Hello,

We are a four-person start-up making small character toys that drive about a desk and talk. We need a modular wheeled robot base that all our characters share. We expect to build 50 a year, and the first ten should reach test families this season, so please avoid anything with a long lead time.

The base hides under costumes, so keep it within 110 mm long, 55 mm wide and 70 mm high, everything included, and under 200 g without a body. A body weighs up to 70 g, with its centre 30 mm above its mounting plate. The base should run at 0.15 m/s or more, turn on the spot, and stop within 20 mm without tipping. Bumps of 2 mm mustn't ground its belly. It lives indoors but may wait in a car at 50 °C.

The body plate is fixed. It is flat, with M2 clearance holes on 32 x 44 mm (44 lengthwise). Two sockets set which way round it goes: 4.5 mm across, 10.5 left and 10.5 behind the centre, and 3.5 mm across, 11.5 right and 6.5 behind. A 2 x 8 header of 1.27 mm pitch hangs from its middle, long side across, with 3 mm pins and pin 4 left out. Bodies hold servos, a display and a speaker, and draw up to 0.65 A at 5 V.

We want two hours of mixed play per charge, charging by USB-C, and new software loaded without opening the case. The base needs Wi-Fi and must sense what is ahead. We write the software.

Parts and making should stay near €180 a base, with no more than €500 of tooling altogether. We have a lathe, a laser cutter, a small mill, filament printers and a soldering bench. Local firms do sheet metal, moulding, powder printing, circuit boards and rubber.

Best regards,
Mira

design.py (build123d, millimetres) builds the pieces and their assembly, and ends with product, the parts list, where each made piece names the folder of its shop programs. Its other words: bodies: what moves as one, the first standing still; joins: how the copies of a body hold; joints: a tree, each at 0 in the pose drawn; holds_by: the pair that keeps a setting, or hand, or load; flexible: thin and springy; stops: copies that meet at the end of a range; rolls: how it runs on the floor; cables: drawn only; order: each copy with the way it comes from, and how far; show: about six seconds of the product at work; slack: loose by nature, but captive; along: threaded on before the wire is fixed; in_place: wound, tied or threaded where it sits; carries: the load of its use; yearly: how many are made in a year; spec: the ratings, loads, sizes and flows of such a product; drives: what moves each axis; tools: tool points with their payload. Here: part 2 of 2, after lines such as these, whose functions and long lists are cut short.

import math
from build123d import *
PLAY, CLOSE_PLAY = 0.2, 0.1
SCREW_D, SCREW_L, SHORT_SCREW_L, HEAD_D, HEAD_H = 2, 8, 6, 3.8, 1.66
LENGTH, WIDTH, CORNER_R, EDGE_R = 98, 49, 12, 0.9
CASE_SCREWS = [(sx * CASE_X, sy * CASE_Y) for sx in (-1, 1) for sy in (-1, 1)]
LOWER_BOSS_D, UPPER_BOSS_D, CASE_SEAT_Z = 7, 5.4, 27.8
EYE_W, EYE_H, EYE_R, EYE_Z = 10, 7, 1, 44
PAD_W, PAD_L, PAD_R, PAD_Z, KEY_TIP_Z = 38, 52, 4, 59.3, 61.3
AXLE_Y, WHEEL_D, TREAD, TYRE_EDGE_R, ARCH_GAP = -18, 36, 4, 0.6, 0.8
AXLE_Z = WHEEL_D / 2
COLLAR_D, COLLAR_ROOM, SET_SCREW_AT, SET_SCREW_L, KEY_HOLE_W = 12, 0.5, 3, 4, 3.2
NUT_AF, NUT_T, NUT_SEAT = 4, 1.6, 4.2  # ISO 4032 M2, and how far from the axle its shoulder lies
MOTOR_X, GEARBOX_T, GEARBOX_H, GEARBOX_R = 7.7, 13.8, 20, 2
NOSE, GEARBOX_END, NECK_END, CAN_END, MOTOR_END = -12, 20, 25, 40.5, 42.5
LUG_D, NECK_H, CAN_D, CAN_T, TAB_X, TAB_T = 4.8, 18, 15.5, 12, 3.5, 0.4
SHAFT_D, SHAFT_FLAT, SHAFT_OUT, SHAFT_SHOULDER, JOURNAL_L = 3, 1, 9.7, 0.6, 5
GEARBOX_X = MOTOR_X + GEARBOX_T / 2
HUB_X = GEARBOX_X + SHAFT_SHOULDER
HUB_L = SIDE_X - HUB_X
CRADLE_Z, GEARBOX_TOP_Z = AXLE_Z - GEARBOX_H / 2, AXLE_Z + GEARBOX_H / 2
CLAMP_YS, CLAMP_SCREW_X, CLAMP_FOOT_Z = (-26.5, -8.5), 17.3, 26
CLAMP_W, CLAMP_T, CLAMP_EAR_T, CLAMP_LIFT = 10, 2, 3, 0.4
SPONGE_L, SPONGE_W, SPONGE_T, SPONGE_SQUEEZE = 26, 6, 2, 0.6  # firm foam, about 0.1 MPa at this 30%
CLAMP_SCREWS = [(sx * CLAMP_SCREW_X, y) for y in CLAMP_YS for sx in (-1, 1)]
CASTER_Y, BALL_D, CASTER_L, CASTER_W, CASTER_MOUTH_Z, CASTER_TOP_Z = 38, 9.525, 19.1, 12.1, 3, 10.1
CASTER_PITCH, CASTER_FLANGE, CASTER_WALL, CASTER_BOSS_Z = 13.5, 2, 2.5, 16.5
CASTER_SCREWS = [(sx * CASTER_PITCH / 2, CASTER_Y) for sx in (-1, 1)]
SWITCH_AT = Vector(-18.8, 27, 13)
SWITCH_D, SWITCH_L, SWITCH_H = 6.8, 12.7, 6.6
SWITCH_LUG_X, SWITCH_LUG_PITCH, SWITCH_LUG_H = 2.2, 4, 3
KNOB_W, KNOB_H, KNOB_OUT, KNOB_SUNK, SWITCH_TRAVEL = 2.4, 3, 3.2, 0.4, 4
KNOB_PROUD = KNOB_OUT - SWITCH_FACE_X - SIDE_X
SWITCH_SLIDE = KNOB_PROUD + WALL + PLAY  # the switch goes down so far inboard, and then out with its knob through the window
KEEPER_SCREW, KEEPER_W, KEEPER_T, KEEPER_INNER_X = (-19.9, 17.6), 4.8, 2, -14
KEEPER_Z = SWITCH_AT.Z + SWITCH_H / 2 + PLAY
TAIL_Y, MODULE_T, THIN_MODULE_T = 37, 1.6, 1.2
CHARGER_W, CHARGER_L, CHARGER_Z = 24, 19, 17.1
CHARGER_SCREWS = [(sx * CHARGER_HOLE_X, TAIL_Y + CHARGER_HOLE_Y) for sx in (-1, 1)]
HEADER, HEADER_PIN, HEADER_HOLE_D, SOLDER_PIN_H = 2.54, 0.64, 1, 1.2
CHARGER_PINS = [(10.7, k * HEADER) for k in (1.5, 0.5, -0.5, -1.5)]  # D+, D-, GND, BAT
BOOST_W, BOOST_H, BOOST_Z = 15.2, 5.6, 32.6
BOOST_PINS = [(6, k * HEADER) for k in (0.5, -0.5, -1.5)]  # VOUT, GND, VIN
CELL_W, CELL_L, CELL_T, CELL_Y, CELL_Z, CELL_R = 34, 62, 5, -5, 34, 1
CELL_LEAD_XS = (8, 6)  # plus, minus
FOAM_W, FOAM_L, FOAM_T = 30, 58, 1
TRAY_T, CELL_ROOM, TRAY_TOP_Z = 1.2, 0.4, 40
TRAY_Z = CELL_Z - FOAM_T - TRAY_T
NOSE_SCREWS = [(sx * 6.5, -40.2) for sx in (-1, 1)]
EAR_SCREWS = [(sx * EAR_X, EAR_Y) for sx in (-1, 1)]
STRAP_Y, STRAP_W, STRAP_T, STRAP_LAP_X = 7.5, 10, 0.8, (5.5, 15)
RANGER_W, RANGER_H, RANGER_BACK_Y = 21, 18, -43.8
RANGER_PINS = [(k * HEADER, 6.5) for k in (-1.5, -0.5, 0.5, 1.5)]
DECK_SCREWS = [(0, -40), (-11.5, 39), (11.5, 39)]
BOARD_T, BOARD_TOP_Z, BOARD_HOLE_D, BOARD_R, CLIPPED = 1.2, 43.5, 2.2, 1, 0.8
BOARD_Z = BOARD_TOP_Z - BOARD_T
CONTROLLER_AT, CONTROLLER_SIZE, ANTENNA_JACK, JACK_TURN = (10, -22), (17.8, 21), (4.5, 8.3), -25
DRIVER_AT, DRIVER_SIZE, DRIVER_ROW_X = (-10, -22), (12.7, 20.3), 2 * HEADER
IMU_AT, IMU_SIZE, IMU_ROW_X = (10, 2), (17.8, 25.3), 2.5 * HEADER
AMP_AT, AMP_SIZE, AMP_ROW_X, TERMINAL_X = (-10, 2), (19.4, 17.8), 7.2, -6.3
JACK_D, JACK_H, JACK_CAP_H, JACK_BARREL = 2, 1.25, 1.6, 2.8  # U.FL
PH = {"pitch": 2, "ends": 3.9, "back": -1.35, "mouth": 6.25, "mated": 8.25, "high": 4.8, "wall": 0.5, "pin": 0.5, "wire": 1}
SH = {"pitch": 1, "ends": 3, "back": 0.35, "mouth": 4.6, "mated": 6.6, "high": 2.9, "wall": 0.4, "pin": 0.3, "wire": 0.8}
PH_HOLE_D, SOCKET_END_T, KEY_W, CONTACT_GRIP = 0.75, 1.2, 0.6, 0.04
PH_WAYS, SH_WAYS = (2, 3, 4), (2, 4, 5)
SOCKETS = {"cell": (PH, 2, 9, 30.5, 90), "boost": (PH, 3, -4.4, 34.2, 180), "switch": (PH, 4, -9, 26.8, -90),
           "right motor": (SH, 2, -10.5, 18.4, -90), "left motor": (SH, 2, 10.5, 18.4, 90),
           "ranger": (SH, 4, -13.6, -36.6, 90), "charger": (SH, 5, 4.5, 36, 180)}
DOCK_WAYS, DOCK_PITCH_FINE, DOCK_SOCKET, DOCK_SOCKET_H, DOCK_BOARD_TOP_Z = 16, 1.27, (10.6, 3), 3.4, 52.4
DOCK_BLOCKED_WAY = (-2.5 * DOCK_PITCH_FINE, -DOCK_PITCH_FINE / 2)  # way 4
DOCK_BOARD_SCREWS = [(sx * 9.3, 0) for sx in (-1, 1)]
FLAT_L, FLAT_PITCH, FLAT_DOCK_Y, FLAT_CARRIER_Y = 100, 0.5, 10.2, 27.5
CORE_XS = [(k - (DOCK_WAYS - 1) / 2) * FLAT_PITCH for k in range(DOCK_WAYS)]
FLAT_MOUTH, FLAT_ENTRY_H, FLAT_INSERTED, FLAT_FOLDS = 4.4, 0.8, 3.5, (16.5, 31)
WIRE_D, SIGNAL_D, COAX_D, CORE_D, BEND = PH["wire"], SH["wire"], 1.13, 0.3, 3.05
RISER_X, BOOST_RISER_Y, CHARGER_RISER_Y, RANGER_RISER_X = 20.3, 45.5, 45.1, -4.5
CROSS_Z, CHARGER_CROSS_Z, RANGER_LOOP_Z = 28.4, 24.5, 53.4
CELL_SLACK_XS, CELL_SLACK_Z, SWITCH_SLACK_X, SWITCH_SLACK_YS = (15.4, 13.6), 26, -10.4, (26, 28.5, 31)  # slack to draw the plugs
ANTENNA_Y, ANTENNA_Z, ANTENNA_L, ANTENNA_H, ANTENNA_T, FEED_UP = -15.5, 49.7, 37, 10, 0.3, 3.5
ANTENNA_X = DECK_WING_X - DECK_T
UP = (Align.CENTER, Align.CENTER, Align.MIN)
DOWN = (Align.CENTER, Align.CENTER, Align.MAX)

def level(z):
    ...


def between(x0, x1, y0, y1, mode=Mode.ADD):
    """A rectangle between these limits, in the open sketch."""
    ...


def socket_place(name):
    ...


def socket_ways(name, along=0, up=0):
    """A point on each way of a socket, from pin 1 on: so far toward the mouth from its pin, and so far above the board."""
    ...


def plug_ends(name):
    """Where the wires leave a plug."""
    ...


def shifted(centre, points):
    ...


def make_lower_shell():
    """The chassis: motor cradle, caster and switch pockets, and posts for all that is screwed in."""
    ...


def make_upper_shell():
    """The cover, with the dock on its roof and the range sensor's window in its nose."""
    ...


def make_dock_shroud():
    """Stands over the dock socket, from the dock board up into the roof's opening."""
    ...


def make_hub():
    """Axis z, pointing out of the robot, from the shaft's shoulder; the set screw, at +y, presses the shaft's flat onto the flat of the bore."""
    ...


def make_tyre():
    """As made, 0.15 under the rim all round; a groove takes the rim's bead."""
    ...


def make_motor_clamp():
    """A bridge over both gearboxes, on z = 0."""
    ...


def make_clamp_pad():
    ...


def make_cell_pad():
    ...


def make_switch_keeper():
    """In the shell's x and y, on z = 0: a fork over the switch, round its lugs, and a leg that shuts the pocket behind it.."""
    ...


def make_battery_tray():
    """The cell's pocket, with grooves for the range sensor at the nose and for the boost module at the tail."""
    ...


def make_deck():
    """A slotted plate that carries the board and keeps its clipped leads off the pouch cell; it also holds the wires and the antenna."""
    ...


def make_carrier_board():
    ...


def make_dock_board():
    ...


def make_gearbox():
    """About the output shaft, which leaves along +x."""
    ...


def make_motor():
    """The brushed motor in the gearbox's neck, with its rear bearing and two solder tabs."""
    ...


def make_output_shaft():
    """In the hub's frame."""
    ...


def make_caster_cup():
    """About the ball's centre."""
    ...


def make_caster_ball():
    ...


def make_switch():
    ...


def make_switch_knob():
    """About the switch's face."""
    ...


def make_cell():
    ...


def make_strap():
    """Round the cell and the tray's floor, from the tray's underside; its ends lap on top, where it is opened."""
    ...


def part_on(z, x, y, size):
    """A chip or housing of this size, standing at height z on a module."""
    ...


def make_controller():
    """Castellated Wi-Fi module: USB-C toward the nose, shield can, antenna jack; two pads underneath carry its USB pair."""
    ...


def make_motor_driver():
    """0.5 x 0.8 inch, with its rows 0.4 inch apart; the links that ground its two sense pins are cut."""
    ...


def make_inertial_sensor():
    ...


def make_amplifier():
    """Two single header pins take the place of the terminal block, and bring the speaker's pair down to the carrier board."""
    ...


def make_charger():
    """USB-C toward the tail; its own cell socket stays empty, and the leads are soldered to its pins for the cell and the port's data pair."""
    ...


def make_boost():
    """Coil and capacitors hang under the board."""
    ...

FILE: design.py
def make_range_sensor():
    """Its back lies on z = 0, and the laser package looks along +z."""
    with BuildPart() as module:
        with BuildSketch():
            RectangleRounded(RANGER_W, RANGER_H, 0.5)
        extrude(amount=MODULE_T)
        part_on(MODULE_T, 0, 0, (4.4, 2.4, 1))  # laser package
        with Locations(*[(sx * 1.5, 0, MODULE_T + 1) for sx in (-1, 1)]):
            Hole(0.25, 0.2)
        for sx in (-1, 1):
            part_on(-1, sx * 6, 2, (2.9, 1.6, 1))
        for x, y in RANGER_PINS:
            part_on(-SOLDER_PIN_H, x, y, (HEADER_PIN, HEADER_PIN, SOLDER_PIN_H))
    return module.part


def socket_room(series, ways):
    """Half the width of a socket, and the sketch of the keyed room for its plug, at the mouth."""
    half, wall, high = ((ways - 1) * series["pitch"] + series["ends"]) / 2, series["wall"], series["high"]
    with BuildSketch(Plane.XZ.offset(series["mouth"])) as room:
        between(wall - half, half - wall, wall, high - wall)
        between(-KEY_W / 2, KEY_W / 2, wall, high)
    return half, room.sketch


def contact_pins(series, ways, grip=0, mode=Mode.ADD):
    floor = series["back"] + SOCKET_END_T
    with BuildSketch(Plane.XZ.offset(floor)) as pins:
        with Locations((0, series["high"] / 2)):
            with GridLocations(series["pitch"], 0, ways, 1):
                Rectangle(series["pin"] - grip, series["pin"])
    extrude(pins.sketch, amount=(series["mouth"] - floor) * 0.7, mode=mode)


def make_socket(series, ways):
    """About its row of pins, with the mouth toward -y; PH has legs through the board, SH has tails on it."""
    half, room = socket_room(series, ways)
    with BuildPart() as socket:
        with BuildSketch():
            between(-half, half, -series["mouth"], -series["back"])
        extrude(amount=series["high"])
        extrude(room, amount=series["back"] + SOCKET_END_T - series["mouth"], mode=Mode.SUBTRACT)
        contact_pins(series, ways)
        with GridLocations(series["pitch"], 0, ways, 1):
            if series is PH:
                Box(series["pin"], series["pin"], BOARD_T + CLIPPED, align=DOWN)
            else:
                Box(series["pin"], 3 * series["back"], 0.2, align=UP)
    return socket.part


def make_plug(series, ways):
    """Housing with its crimp contacts, in its socket's frame."""
    half, room = socket_room(series, ways)
    with BuildPart() as plug:
        extrude(room, amount=series["back"] + SOCKET_END_T - series["mouth"])
        extrude(room, amount=series["mated"] - series["mouth"])
        with BuildSketch(level(series["wall"])):
            between(-half, half, -series["mated"], SOCKET_END_T - series["mated"])
        extrude(amount=series["high"] - series["wall"])
        contact_pins(series, ways, CONTACT_GRIP, Mode.SUBTRACT)
    return plug.part


def make_flat_socket():
    """Flip-lock socket for a 16-way flat cable of 0.5 pitch; its mouth faces +y."""
    with BuildPart() as socket:
        with BuildSketch():
            between(-5.6, 5.6, -1.2, FLAT_MOUTH)
        extrude(amount=2)
        with BuildSketch():
            between(-6.1, 6.1, 0.6, 2.2)
            with Locations((0, -1.6)):
                with GridLocations(FLAT_PITCH, 0, DOCK_WAYS, 1):
                    Rectangle(0.2, 0.8)
        extrude(amount=0.2)
        with Locations((0, FLAT_MOUTH, FLAT_ENTRY_H)):
            Box((DOCK_WAYS + 1) * FLAT_PITCH, 2, CORE_D + 0.1, mode=Mode.SUBTRACT)
    return socket.part


def make_dock_socket():
    """2 x 8 socket strip of 1.27 pitch; one way is blocked, so that the body's header goes in one way round only."""
    with BuildPart() as socket:
        Box(*DOCK_SOCKET, DOCK_SOCKET_H, align=UP)
        with GridLocations(DOCK_PITCH_FINE, 0, DOCK_WAYS // 2, 1):
            Box(0.4, 4.6, 0.2, align=UP)
        with BuildSketch(level(DOCK_SOCKET_H)) as ways:
            with GridLocations(DOCK_PITCH_FINE, DOCK_PITCH_FINE, DOCK_WAYS // 2, 2):
                Rectangle(0.6, 0.6)
            with Locations(DOCK_BLOCKED_WAY):
                Rectangle(1, 1, mode=Mode.SUBTRACT)
        extrude(ways.sketch, amount=-2.8, mode=Mode.SUBTRACT)
        mouths = socket.faces().sort_by(Axis.Z)[-1].inner_wires()
        chamfer([edge for mouth in mouths for edge in mouth.edges()], 0.25)
    return socket.part


def make_antenna():
    """Self-adhesive foil on z = 0, with the solder pad of its coax."""
    with BuildPart() as foil:
        with BuildSketch():
            RectangleRounded(ANTENNA_L, ANTENNA_H, 1)
        extrude(amount=ANTENNA_T)
        part_on(ANTENNA_T, 0, FEED_UP, (3, 2, COAX_D))
    return foil.part


def make_antenna_plug():
    """U.FL right-angle plug, from the top of its jack."""
    with BuildPart() as plug:
        Cylinder(1.5, JACK_CAP_H)
        with Locations((JACK_BARREL / 2, 0, 0)):
            Box(JACK_BARREL, 1.4, 1.4)
        Cylinder((JACK_D - CONTACT_GRIP) / 2, JACK_H, align=DOWN, mode=Mode.SUBTRACT)
    return plug.part


def make_screw(length):
    with BuildPart() as screw:
        with BuildSketch(Plane.XZ):
            Polygon((0, -length), (0.2, -length), (SCREW_D / 2, 1.6 - length), (SCREW_D / 2, 0), (HEAD_D / 2, 0),
                    (HEAD_D / 2, 0.96), (1.3, HEAD_H), (0, HEAD_H), align=None)
        revolve(axis=Axis.Z)
        with BuildSketch(level(HEAD_H)):
            Rectangle(2, 0.5)
            Rectangle(0.5, 2)
        extrude(amount=-1, mode=Mode.SUBTRACT)
    return screw.part


def make_set_screw():
    with BuildPart() as screw:
        Cylinder(SCREW_D / 2, SET_SCREW_L, align=DOWN)
        chamfer(screw.edges().sort_by(Axis.Z)[0], 0.24)
        with BuildSketch():
            RegularPolygon(0.45, 6, major_radius=False)
        extrude(amount=-1.5, mode=Mode.SUBTRACT)
    return screw.part


def make_nut():
    with BuildPart() as nut:
        with BuildSketch():
            RegularPolygon(NUT_AF / 2, 6, major_radius=False)
            Circle(SCREW_D / 2, mode=Mode.SUBTRACT)
        extrude(amount=NUT_T)
    return nut.part


# ======== Places

SIDES = (-1, 1)  # right, left
HUB_PLACES = [Location(Plane((sx * HUB_X, AXLE_Y, AXLE_Z), x_dir=(0, sx, 0), z_dir=(sx, 0, 0))) for sx in SIDES]
MOTOR_PLACES = [Location((sx * MOTOR_X, AXLE_Y, AXLE_Z), (0, 180 * (sx < 0), 0)) for sx in SIDES]
BALL_AT = (0, CASTER_Y, BALL_D / 2)
KNOB_AT = SWITCH_AT - Vector(SWITCH_D / 2, SWITCH_TRAVEL / 2, 0)
JACK_AT = Vector(*shifted(CONTROLLER_AT, [ANTENNA_JACK])[0], BOARD_TOP_Z + THIN_MODULE_T + JACK_H)
JACK_PLACE = Location(JACK_AT, (0, 0, JACK_TURN))


def screw_places(points, z, upward=False):
    return [Location((x, y, z), (180 * upward, 0, 0)) for x, y in points]


def socket_places(series, ways):
    return [socket_place(name) for name, socket in SOCKETS.items() if socket[:2] == (series, ways)]


# ======== Wiring

def lead(d, colour, *corners):
    """A wire on the chassis through these corners, each rounded to three diameters."""
    corners, radius = [Vector(c) for c in corners], BEND * d
    way = [(corners[0], corners[1] - corners[0])]
    for before, corner, after in zip(corners, corners[1:], corners[2:]):
        u, v = (corner - before).normalized(), (after - corner).normalized()
        half = math.radians(u.get_angle(v)) / 2
        reach, bulge = radius * math.tan(half), radius / math.cos(half) - radius
        way += [(corner - u * reach, u), (corner + (v - u).normalized() * bulge, u + v), (corner + v * reach, v)]
    way.append((corners[-1], corners[-1] - corners[-2]))
    way = [way[0]] + [b for a, b in zip(way, way[1:]) if (b[0] - a[0]).length > d / 4]
    return {"d": d, "finish": f"{colour} plastic", "through": [["chassis", list(p), list(t.normalized())] for p, t in way]}


def into_plug(riser, end):
    """The corners from the top of a riser into the end of a plug."""
    return [(*riser, end.Z), end]


def motor_leads(sx, socket):
    """From the motor's tabs, out under the tray and up beside it."""
    tab_y, ends = AXLE_Y + MOTOR_END - WIRE_D, sorted(plug_ends(socket), key=lambda end: end.Y)
    for colour, dx, end in zip(("black", "red"), (-TAB_X, TAB_X), ends):
        x, riser = sx * (MOTOR_X + dx), (sx * RISER_X, end.Y)
        yield lead(SIGNAL_D, colour, (x, tab_y, AXLE_Z + TAB_T / 2), (x, tab_y, CROSS_Z), (*riser, CROSS_Z), *into_plug(riser, end))


def cell_leads():
    """With a loop that hangs beside the tray."""
    z = CELL_Z + CELL_T / 2
    for colour, x, end in zip(("red", "black"), CELL_LEAD_XS, plug_ends("cell")):
        riser = (RISER_X, end.Y)
        loop = [(CELL_SLACK_XS[0], end.Y, z), (CELL_SLACK_XS[1], end.Y, CELL_SLACK_Z), (*riser, CELL_SLACK_Z)]
        yield lead(WIRE_D, colour, (x, CELL_Y + CELL_L / 2, z), (x, end.Y, z), *loop, *into_plug(riser, end))


def switch_leads():
    """With a loop that lies behind the right motor."""
    x, z = SWITCH_AT.X + SWITCH_LUG_X, SWITCH_AT.Z + SWITCH_H / 2 + SWITCH_LUG_H
    charge, _, common, on = plug_ends("switch")
    for colour, k, loop_y, end in zip(("orange", "red", "yellow"), (-1, 0, 1), SWITCH_SLACK_YS, (on, common, charge)):
        y, riser = SWITCH_AT.Y + k * SWITCH_LUG_PITCH, (-RISER_X, end.Y)
        loop = [(SWITCH_SLACK_X, loop_y, z + BEND), (SWITCH_SLACK_X, loop_y, z + 3 * BEND), (*riser, z + 3 * BEND)]
        yield lead(WIRE_D, colour, (x, y, z), (x, y, z + BEND), *loop, *into_plug(riser, end))


def charger_leads():
    """Back under the boost module, and up behind it."""
    z, ends = CHARGER_Z + MODULE_T + SOLDER_PIN_H, plug_ends("charger")
    for colour, (x, y), end in zip(("green", "white", "black", "yellow"), shifted((0, TAIL_Y), CHARGER_PINS), ends[:3] + ends[-1:]):
        riser = (end.X, CHARGER_RISER_Y)
        yield lead(SIGNAL_D, colour, (x, y, z), (x, y, CHARGER_CROSS_Z), (*riser, CHARGER_CROSS_Z), *into_plug(riser, end))


def boost_leads():
    """Round a corner under the deck, which gives the slack to draw the plug."""
    z = BOOST_Z + THIN_MODULE_T + SOLDER_PIN_H
    for colour, (x, y), end in zip(("red", "black", "orange"), shifted((0, TAIL_Y), BOOST_PINS), plug_ends("boost")):
        riser = (end.X, BOOST_RISER_Y)
        yield lead(WIRE_D, colour, (x, y, z), (x, y, z + BEND), (end.X, y, z + BEND), (*riser, z + BEND), *into_plug(riser, end))


def ranger_leads():
    y = RANGER_BACK_Y + SIGNAL_D
    for k, (colour, (x, up), end) in enumerate(zip(("black", "red", "blue", "yellow"), RANGER_PINS, plug_ends("ranger"))):
        riser = (RANGER_RISER_X + k * SIGNAL_D, end.Y)
        yield lead(SIGNAL_D, colour, (x, y, EYE_Z + up + HEADER_PIN / 2), (x, y, RANGER_LOOP_Z), (*riser, RANGER_LOOP_Z), *into_plug(riser, end))


def flat_cable():
    """Creased into a concertina, which draws out until the cover lies beside the base."""
    low, high = BOARD_TOP_Z + FLAT_ENTRY_H, DOCK_BOARD_TOP_Z + FLAT_ENTRY_H
    start, end, (front, middle) = FLAT_CARRIER_Y - FLAT_MOUTH, FLAT_DOCK_Y + FLAT_MOUTH, FLAT_FOLDS
    bends = 8 * BEND * CORE_D * (2 - math.pi / 2)
    rear = (FLAT_L - 2 * FLAT_INSERTED + bends - (high - low) - (start - front) - 2 * (middle - front) + front + end) / 2
    zs = [low + k * (high - low) / 4 for k in range(5)]
    folds = [(y, z) for k, y in enumerate((front, middle, front, rear)) for z in zs[k:k + 2]]
    for x in CORE_XS:
        yield lead(CORE_D, "#3a3f45", *[(x, y, z) for y, z in [(start + 1, low), *folds, (end - 1, high)]])


def antenna_lead():
    x, turn_y, feed_z = ANTENNA_X - ANTENNA_T - COAX_D / 2 - PLAY / 2, ANTENNA_Y - ANTENNA_L / 2, ANTENNA_Z + FEED_UP
    start = (JACK_PLACE * Pos(JACK_BARREL)).position
    y = start.Y + (x - start.X) * math.tan(math.radians(JACK_TURN))
    return lead(COAX_D, "black", start, (x, y, start.Z), (x, turn_y, start.Z), (x, turn_y, feed_z), (x, ANTENNA_Y - 1.5, feed_z))


if __name__ == "__main__":
    screw, hub, tyre, clamp, clamp_pad = make_screw(SCREW_L), make_hub(), make_tyre(), make_motor_clamp(), make_clamp_pad()
    gearbox, motor, shaft, nut, set_screw = make_gearbox(), make_motor(), make_output_shaft(), make_nut(), make_set_screw()
    sockets, plugs = {n: make_socket(PH, n) for n in PH_WAYS}, {n: make_plug(PH, n) for n in PH_WAYS}
    mini_sockets, mini_plugs = {n: make_socket(SH, n) for n in SH_WAYS}, {n: make_plug(SH, n) for n in SH_WAYS}
    flat_socket, short_screw = make_flat_socket(), make_screw(SHORT_SCREW_L)
    assembly = Compound(children=[
        Location() * make_lower_shell(),  # Lower shell-1
        Location() * make_upper_shell(),  # Upper shell-1
        *[place * gearbox for place in MOTOR_PLACES],  # Gearbox
        *[place * motor for place in MOTOR_PLACES],  # Motor
        *[place * shaft for place in HUB_PLACES],  # Output shaft
        *[place * hub for place in HUB_PLACES],  # Hub
        *[place * Location((0, 0, HUB_L - TREAD / 2)) * tyre for place in HUB_PLACES],  # Tyre
        *[place * Location((0, NUT_SEAT, SET_SCREW_AT), (90, 0, 30)) * nut for place in HUB_PLACES],  # Nut
        *[place * Location((0, SHAFT_D / 2 + SET_SCREW_L, SET_SCREW_AT), (-90, 0, 0)) * set_screw for place in HUB_PLACES],  # Set screw, nylon patch
        *[Location((0, y, CLAMP_FOOT_Z)) * clamp for y in CLAMP_YS],  # Motor clamp
        *[Location((0, y, GEARBOX_TOP_Z - SPONGE_SQUEEZE)) * clamp_pad for y in CLAMP_YS],  # Clamp pad
        Location(BALL_AT) * make_caster_cup(),  # Caster cup-1
        Location(BALL_AT) * make_caster_ball(),  # Caster ball-1
        Location(SWITCH_AT) * make_switch(),  # Power switch-1
        Location(KNOB_AT) * make_switch_knob(),  # Switch knob-1
        Location((0, 0, KEEPER_Z)) * make_switch_keeper(),  # Switch keeper-1
        Location((0, TAIL_Y, CHARGER_Z)) * make_charger(),  # Charger module-1
        Location((0, 0, TRAY_Z)) * make_battery_tray(),  # Battery tray-1
        Location((0, CELL_Y, CELL_Z - FOAM_T)) * make_cell_pad(),  # Cell pad-1
        Location((0, CELL_Y, CELL_Z)) * make_cell(),  # Battery-1
        Location((0, STRAP_Y, TRAY_Z)) * make_strap(),  # Cell strap-1
        Location((0, TAIL_Y, BOOST_Z)) * make_boost(),  # Boost module-1
        Location((0, RANGER_BACK_Y, EYE_Z), (90, 0, 0)) * make_range_sensor(),  # Range sensor-1
        Location((0, 0, TRAY_TOP_Z)) * make_deck(),  # Deck-1
        Location((0, 0, BOARD_Z)) * make_carrier_board(),  # Carrier board-1
        Location((*CONTROLLER_AT, BOARD_TOP_Z)) * make_controller(),  # Controller module-1
        Location((*DRIVER_AT, BOARD_TOP_Z)) * make_motor_driver(),  # Driver module-1
        Location((*IMU_AT, BOARD_TOP_Z)) * make_inertial_sensor(),  # Inertial module-1
        Location((*AMP_AT, BOARD_TOP_Z)) * make_amplifier(),  # Amplifier module-1
        *[place * sockets[2] for place in socket_places(PH, 2)],  # Socket 2-way
        *[place * sockets[3] for place in socket_places(PH, 3)],  # Socket 3-way
        *[place * sockets[4] for place in socket_places(PH, 4)],  # Socket 4-way
        *[place * plugs[2] for place in socket_places(PH, 2)],  # Plug 2-way
        *[place * plugs[3] for place in socket_places(PH, 3)],  # Plug 3-way
        *[place * plugs[4] for place in socket_places(PH, 4)],  # Plug 4-way
        *[place * mini_sockets[2] for place in socket_places(SH, 2)],  # Mini socket 2-way
        *[place * mini_sockets[4] for place in socket_places(SH, 4)],  # Mini socket 4-way
        *[place * mini_sockets[5] for place in socket_places(SH, 5)],  # Mini socket 5-way
        *[place * mini_plugs[2] for place in socket_places(SH, 2)],  # Mini plug 2-way
        *[place * mini_plugs[4] for place in socket_places(SH, 4)],  # Mini plug 4-way
        *[place * mini_plugs[5] for place in socket_places(SH, 5)],  # Mini plug 5-way
        Location((0, FLAT_CARRIER_Y, BOARD_TOP_Z), (0, 0, 180)) * flat_socket,  # Flat cable socket-1
        Location((0, FLAT_DOCK_Y, DOCK_BOARD_TOP_Z)) * flat_socket,  # Flat cable socket-2
        Location((0, 0, DOCK_BOARD_TOP_Z - BOARD_T)) * make_dock_board(),  # Dock board-1
        Location((0, 0, DOCK_BOARD_TOP_Z)) * make_dock_socket(),  # Dock socket-1
        Location((0, 0, DOCK_BOARD_TOP_Z)) * make_dock_shroud(),  # Dock shroud-1
        Location(Plane((ANTENNA_X, ANTENNA_Y, ANTENNA_Z), x_dir=(0, -1, 0), z_dir=(-1, 0, 0))) * make_antenna(),  # Antenna-1
        JACK_PLACE * make_antenna_plug(),  # Antenna plug-1
        *[place * screw for place in screw_places(CASTER_SCREWS, CASTER_TOP_Z - CASTER_FLANGE, upward=True)],  # Screw
        *[place * screw for place in screw_places([KEEPER_SCREW], KEEPER_Z + KEEPER_T)],  # Screw
        *[place * screw for place in screw_places(CHARGER_SCREWS, CHARGER_Z + MODULE_T)],  # Screw
        *[place * screw for place in screw_places(CLAMP_SCREWS, CLAMP_FOOT_Z + CLAMP_EAR_T)],  # Screw
        *[place * screw for place in screw_places(NOSE_SCREWS + EAR_SCREWS, TRAY_Z + TRAY_T)],  # Screw
        *[place * screw for place in screw_places(DECK_SCREWS, BOARD_TOP_Z)],  # Screw
        *[place * screw for place in screw_places(CASE_SCREWS, CASE_SEAT_Z, upward=True)],  # Screw
        *[place * short_screw for place in screw_places(DOCK_BOARD_SCREWS, DOCK_BOARD_TOP_Z - BOARD_T, upward=True)],  # Short screw
    ])


def copies(name, first, last):
    return [f"{name}-{k}" for k in range(first, last + 1)]


def put(names, way, travel):
    return {"put": names, "from": way, "travel": travel}


def socket_copy(name, half):
    series, ways = SOCKETS[name][:2]
    alike = [other for other, socket in SOCKETS.items() if socket[:2] == (series, ways)]
    return f"{'Mini ' * (series is SH)}{half} {ways}-way-{alike.index(name) + 1}".capitalize()

def unplugged(name):
    """The move that draws a plug out of its socket."""
    series = SOCKETS[name][0]
    return list(socket_ways(name, series["mouth"] - series["back"])[0] - socket_ways(name)[0])


ABOVE, BELOW = [0, 0, 1], [0, 0, -1]
RUN = 226  # two turns of the wheels
WHEELS = {1: "right wheel", 2: "left wheel"}
GEARMOTOR = "120:1 right-angle plastic gear motor 4.5 V, 120 rpm, 0.14 N m and 0.8 A stalled, 3 mm D-shaft"
CASTER = "ball caster with 3/8 inch plastic ball"
SLIDE_SWITCH = "changeover slide switch 3 A 28 V with detent, right-angle lugs"
MODULES = ["Controller module-1", "Driver module-1", "Inertial module-1", "Amplifier module-1"]
PAIRS = {name: (socket_copy(name, "plug"), socket_copy(name, "socket")) for name in SOCKETS}
SOCKET_COPIES = [socket for _, socket in PAIRS.values()]
TEAL, WHITE, GREEN, DARK = "#62aab2 plastic", "#e4e7e7 plastic", "#3f8a62 plastic", "#2f3a40 plastic"

product = {
    "name": "Modular wheeled robot base",
    "yearly": 50,
    "pieces": {
        "Lower shell": {"folder": "lower_shell", "material": "PETG", "finish": TEAL},
        "Upper shell": {"folder": "upper_shell", "material": "PETG", "finish": WHITE},
        "Hub": {"folder": "hub", "material": "PETG", "finish": WHITE},
        "Tyre": {"folder": "tyre", "material": "TPU", "finish": "#525b65 plastic"},
        "Motor clamp": {"folder": "motor_clamp", "material": "PETG", "finish": TEAL},
        "Clamp pad": {"folder": "clamp_pad", "material": "foam", "finish": "dark grey foam"},
        "Switch keeper": {"folder": "switch_keeper", "material": "PETG", "finish": WHITE},
        "Battery tray": {"folder": "battery_tray", "material": "PETG", "finish": WHITE},
        "Cell pad": {"folder": "cell_pad", "material": "foam", "finish": "dark grey foam"},
        "Deck": {"folder": "deck", "material": "PETG", "finish": TEAL},
        "Dock shroud": {"folder": "dock_shroud", "material": "PETG", "finish": "black plastic"},
        "Carrier board": {"folder": "carrier_board", "material": "FR4", "finish": "#1d3b2a plastic"},
        "Dock board": {"folder": "dock_board", "material": "FR4", "finish": "black plastic"},
        "Gearbox": {"bought": GEARMOTOR, "material": "acetal (POM)", "finish": "#e9e2c8 plastic", "grams": 8},
        "Motor": {"bought": GEARMOTOR, "material": "steel", "finish": "zinc steel", "grams": 11.2},
        "Output shaft": {"bought": GEARMOTOR, "material": "steel", "finish": "#cdbb86 paint", "grams": 0.8},
        "Caster cup": {"bought": CASTER, "material": "ABS", "finish": "black plastic", "grams": 0.5},
        "Caster ball": {"bought": CASTER, "material": "acetal (POM)", "finish": "white plastic", "grams": 0.6},
        "Power switch": {"bought": SLIDE_SWITCH, "material": "PA6", "finish": DARK, "grams": 1.4},
        "Switch knob": {"bought": SLIDE_SWITCH, "material": "PA6", "finish": DARK, "grams": 0.1},
        "Battery": {"bought": "lithium-polymer pouch cell 3.7 V 1.2 Ah with protection board, 62 x 34 x 5", "finish": "aluminium", "grams": 23},
        "Cell strap": {"bought": "hook-and-loop strap 10 x 95", "material": "fabric", "finish": "black fabric", "grams": 0.4, "flexible": True},
        "Charger module": {"bought": "USB-C lithium charger module 4.2 V 500 mA with charge lamp and data pins, 24 x 19", "material": "FR4", "finish": GREEN, "grams": 2.6},
        "Boost module": {"bought": "step-up regulator module 5 V, 15.2 x 15.2", "material": "FR4", "finish": GREEN, "grams": 1.5},
        "Range sensor": {"bought": "VL53L0X time-of-flight sensor module 3.3 V, 21 x 18", "material": "FR4", "finish": GREEN, "grams": 1.3},
        "Controller module": {"bought": "XIAO ESP32-S3 Plus Wi-Fi controller module 5 V", "material": "FR4", "finish": GREEN, "grams": 2.2},
        "Driver module": {"bought": "DRV8833 dual H-bridge module 2.7 to 10.8 V, 1.2 A a channel", "material": "FR4", "finish": GREEN, "grams": 1.8},
        "Inertial module": {"bought": "LSM6DSOX six-axis inertial sensor module 3.3 V", "material": "FR4", "finish": GREEN, "grams": 1.9},
        "Amplifier module": {"bought": "MAX98357A I2S mono amplifier module 2.5 to 5.5 V", "material": "FR4", "finish": GREEN, "grams": 1.7},
        **{f"Socket {n}-way": {"bought": f"JST PH socket S{n}B-PH-K-S, 2 A", "material": "PA6", "finish": "#efe9d8 plastic", "grams": 0.08 * n} for n in PH_WAYS},
        **{f"Plug {n}-way": {"bought": f"JST PH plug PHR-{n} with crimp contacts, 2 A", "material": "PA6", "finish": "white plastic", "grams": 0.05 * n} for n in PH_WAYS},
        **{f"Mini socket {n}-way": {"bought": f"JST SH socket SM0{n}B-SRSS-TB, 1 A", "material": "PA6", "finish": "#efe9d8 plastic", "grams": 0.03 * n} for n in SH_WAYS},
        **{f"Mini plug {n}-way": {"bought": f"JST SH plug SHR-0{n}V-S-B with crimp contacts, 1 A", "material": "PA6", "finish": "white plastic", "grams": 0.02 * n} for n in SH_WAYS},
        "Flat cable socket": {"bought": "FH12-16S-0.5SH flat cable connector, 0.5 A a way", "material": "PA6", "finish": "black plastic", "grams": 0.2},
        "Dock socket": {"bought": "2 x 8 socket strip, 1.27 pitch, 3.4 high, surface mount, way 4 blocked, 1 A a way", "material": "PA6", "finish": "black plastic", "grams": 0.3},
        "Antenna": {"bought": f"2.4 GHz self-adhesive foil antenna {ANTENNA_L} x {ANTENNA_H}", "material": "PET", "finish": "black plastic", "grams": 0.4},
        "Antenna plug": {"bought": "U.FL plug for 1.13 coax", "material": "brass", "finish": "brass", "grams": 0.05},
        "Screw": {"bought": f"TAPPING {SCREW_D}x{SCREW_L}"},
        "Short screw": {"bought": f"TAPPING {SCREW_D}x{SHORT_SCREW_L}"},
        # Set with 0.04 N m: 100 N, or 10 MPa under the nut. The patch locks it; a liquid lock would craze the hub.
        "Set screw, nylon patch": {"bought": f"ISO4026 M2x{SET_SCREW_L}"},
        "Nut": {"bought": "ISO4032 M2"},
    },
    "bodies": {
        "chassis": ["Lower shell-1"],
        **{name: [f"{piece}-{k}" for piece in ("Output shaft", "Hub", "Tyre", "Nut", "Set screw, nylon patch")] for k, name in WHEELS.items()},
        "caster ball": ["Caster ball-1"],
        "switch knob": ["Switch knob-1"],
    },
    "joins": [
        *[[f"Tyre-{k}", f"Hub-{k}", "press"] for k in WHEELS],  # stretched over the rim's bead
        *[[f"Clamp pad-{k}", f"Motor clamp-{k}", "glue"] for k in (1, 2)],  # self-adhesive, as are cell pad and antenna
        ["Cell pad-1", "Battery tray-1", "glue"],
        ["Cell strap-1", "Battery tray-1", "tie"],  # wound round tray and cell, and closed by its hooks
        ["Cell strap-1", "Battery-1", "tie"],
        *[[name, "Carrier board-1", "solder"] for name in MODULES + SOCKET_COPIES + ["Flat cable socket-1"]],
        *[[plug, socket, "press"] for plug, socket in PAIRS.values()],  # held by contacts and a friction lock
        ["Flat cable socket-2", "Dock board-1", "solder"],
        ["Dock socket-1", "Dock board-1", "solder"],
        ["Antenna-1", "Deck-1", "glue"],
        ["Antenna plug-1", "Controller module-1", "press"],  # snaps onto its jack
    ],
    "joints": [
        *[{"name": name, "type": "hinge", "on": "chassis", "moves": name, "at": [sx * GEARBOX_X, AXLE_Y, AXLE_Z], "axis": [1, 0, 0]}
          for sx, name in zip(SIDES, WHEELS.values())],
        {"name": "caster", "type": "ball", "on": "chassis", "moves": "caster ball", "at": BALL_AT, "axis": ABOVE, "slack": True},
        {"name": "power", "type": "slide", "on": "chassis", "moves": "switch knob", "at": KNOB_AT, "axis": [0, 1, 0],
         "range": [0, SWITCH_TRAVEL], "holds_by": ["Switch knob-1", "Power switch-1"]},
    ],
    "stops": [{"joint": "power", "at": at, "between": ["Switch knob-1", "Power switch-1"]} for at in (0, SWITCH_TRAVEL)],
    # With the payload on, a tyre slips at 0.011 N m, and the tail lifts at 0.4 g: the controller ramps its speed at 0.2 g.
    "drives": [{"joint": name, "by": [f"Motor-{k}", f"Output shaft-{k}"], "rated": 0.029, "peak": 0.038, "speed": 600, "brake": False}
               for k, name in WHEELS.items()],
    "rolls": {"along": [0, -1, 0], "wheels": [[name, f"Tyre-{k}"] for k, name in WHEELS.items()]},
    "tools": [{"on": "Upper shell-1", "at": [0, 0, PAD_Z], "payload_kg": 0.07}],
    "carries": [{"on": ["Upper shell-1"], "newtons": 0.7}],
    # Rails
    #   CELL, 3.7 V, 2 A: pouch cell > J1 > resettable fuse F1 (holds 2.5 A, 2.1 A at 40 C) > J2 > common of the slide switch; 24 AWG.
    #   VBAT, 3.7 V, 2 A: knob forward > J2 > shunt R3 > motor driver, amplifier, U1, and J4 > boost module. The switch is also the stop: it cuts both drives.
    #   CHG, 4.2 V, 0.5 A: USB-C charger > J3 > J2 > knob back > cell, so that it never charges under load. Its lamp shows beside the port.
    #   +5V, 1 A: boost module > J4 > controller (through D2, 0.27 A) and current limiter U3 (0.7 A).
    #   +5V_BODY, 0.7 A: U3 > two cores of the flat cable (0.5 A each) > one dock contact (1 A) > the body's servos, which start one at a time (0.65 A).
    #     It is off until the controller asks for it; a jam or a short at the dock pulls down this rail alone.
    #   +3V3, 0.2 A: current-limited regulator U1 > inertial module, range sensor, U2, and the body's display and microphone, 0.1 A in all.
    # From the cell at its lowest, 3.5 V, with the boost module at 90%
    #   Both motors at their limit 0.53 A, controller sending 0.42 A, amplifier at full tone 0.22 A, +3V3 0.1 A: 1.27 A.
    #   Servos at their limit 1.11 A. Driving, talking and streaming take 0.6 A, or 1.7 A with the servos at their limit.
    #   All peaks at once would be 2.38 A (the cell bears 2.4 A): above 1.95 A, read from monitor U2, the controller ramps both motors down at 0.2 g, in 0.1 s.
    #     U2's alert reaches U3 through a delay of 0.2 s, and shuts it only if the current is still too high, so 2 A is never held for longer.
    #   U2 also gives the controller the cell's volts and a jammed wheel's current: it warns at 3.6 V, and shuts all loads and sleeps at 3.5 V.
    # Loads and inputs
    #   Left and right motor: bridges A and B of the driver, limited to 0.2 V / 0.75 ohm by R4 and R5 > J5 and J6 > a 28 AWG pair each.
    #   Range sensor: the controller's I2C > J7 > four 28 AWG leads. The inertial module and U2 are on the same bus, on the board.
    #   Flashing and logs: the tail port's data pair > J3 > suppressor U4 > the pads under the controller, with the robot shut and switched on.
    #   Body: J8 > 16-way flat cable, 100 long > dock board > dock socket. Antenna: coax from the controller's U.FL jack, on the deck.
    #   There are no brakes, encoders or fans; the driver brakes by shorting a motor.
    "cables": [*motor_leads(-1, "right motor"), *motor_leads(1, "left motor"), *cell_leads(), *switch_leads(), *charger_leads(),
               *boost_leads(), *ranger_leads(), *flat_cable(), antenna_lead()],
    "order": [
        {"put": ["Lower shell-1"]},
        put(["Caster cup-1", "Caster ball-1"], BELOW, 15),
        put(copies("Screw", 1, 2), BELOW, 20),
        {"put": ["Power switch-1", "Switch knob-1"], "path": [[SWITCH_SLIDE, 0, 0], [0, 0, 30]]},
        put(["Switch keeper-1"], ABOVE, 30),
        put(["Screw-3"], ABOVE, 25),
        {"put": ["Charger module-1"], "path": [[0, 0, 2], [0, -2, 0], [0, 0, 20]]},
        put(copies("Screw", 4, 5), ABOVE, 25),
        *[put([f"Gearbox-{k}", f"Motor-{k}", f"Output shaft-{k}"], ABOVE, 30) for k in WHEELS],
        *[step for k in (1, 2) for step in (
            {"group": f"clamp {k}", "steps": [{"put": [f"Motor clamp-{k}"]}, put([f"Clamp pad-{k}"], BELOW, 6)]},
            put([f"@clamp {k}"], ABOVE, 12))],
        put(copies("Screw", 6, 9), ABOVE, 15),
        *[step for sx, (k, name) in zip(SIDES, WHEELS.items()) for step in (
            {"group": name, "steps": [{"put": [f"Hub-{k}"]}, put([f"Nut-{k}"], [-sx, 0, 0], 8), put([f"Tyre-{k}"], [sx, 0, 0], 8)]},
            put([f"@{name}"], [sx, 0, 0], 14),
            put([f"Set screw, nylon patch-{k}"], ABOVE, 20))],  # later, with the wheel turned half round, a key reaches it through the floor
        {"group": "tray", "steps": [
            {"put": ["Battery tray-1"]},
            put(["Boost module-1"], [0, 1, 0], 18),
            put(["Cell pad-1"], ABOVE, 16),
            put(["Battery-1"], ABOVE, 16),
            {"put": ["Cell strap-1"], "in_place": "wound"}]},
        put(["@tray"], ABOVE, 10),
        put(copies("Screw", 10, 13), ABOVE, 25),
        put(["Deck-1"], ABOVE, 10),  # the leads of motors, switch, cell and charger go into its clips
        {"group": "carrier", "steps": [
            {"put": ["Carrier board-1"]},
            put(["Flat cable socket-1"], ABOVE, 5),
            put(MODULES, ABOVE, 15),
            put(SOCKET_COPIES, ABOVE, 15)]},
        put(["@carrier"], ABOVE, 18),
        put(copies("Screw", 14, 16), ABOVE, 20),
        put(["Range sensor-1"], ABOVE, 20),
        # The plugs come crimped to their leads, and the antenna with its coax and plug
        *[{"put": [plug], "path": [unplugged(name), [0, 0, 14]]} for name, (plug, _) in PAIRS.items()],
        {"put": ["Antenna-1"], "path": [[-1, 0, 0], [0, 0, 14]]},
        put(["Antenna plug-1"], ABOVE, 12),
        # The flat cable is latched into the dock board on the bench
        {"group": "dock", "steps": [{"put": ["Dock board-1"]}, put(["Dock socket-1", "Flat cable socket-2"], ABOVE, 5), put(["Dock shroud-1"], ABOVE, 6)]},
        {"group": "cover", "steps": [{"put": ["Upper shell-1"]}, put(["@dock"], BELOW, 30), put(copies("Short screw", 1, 2), BELOW, 30)]},
        # With the cover on its side next to the base, the flat cable's free end is latched into the open carrier board; nothing else ties the cover
        put(["@cover"], ABOVE, 28),
        put(copies("Screw", 17, 20), BELOW, 38),
    ],
    "show": [
        {"move": {"roll": RUN, "caster.lean": -math.degrees(RUN / (BALL_D / 2))}, "seconds": 2.4},
        {"move": {"roll": 0, "caster.lean": 0}, "seconds": 2.4},
        {"move": {"power": SWITCH_TRAVEL}, "seconds": 0.6},
        {"move": {"power": 0}, "seconds": 0.6},
    ],
    "spec": {"size": [LENGTH, WIDTH + KNOB_PROUD, KEY_TIP_Z], "grams": 165, "volts": 3.7, "watts": 2, "run_hours": 2},
}
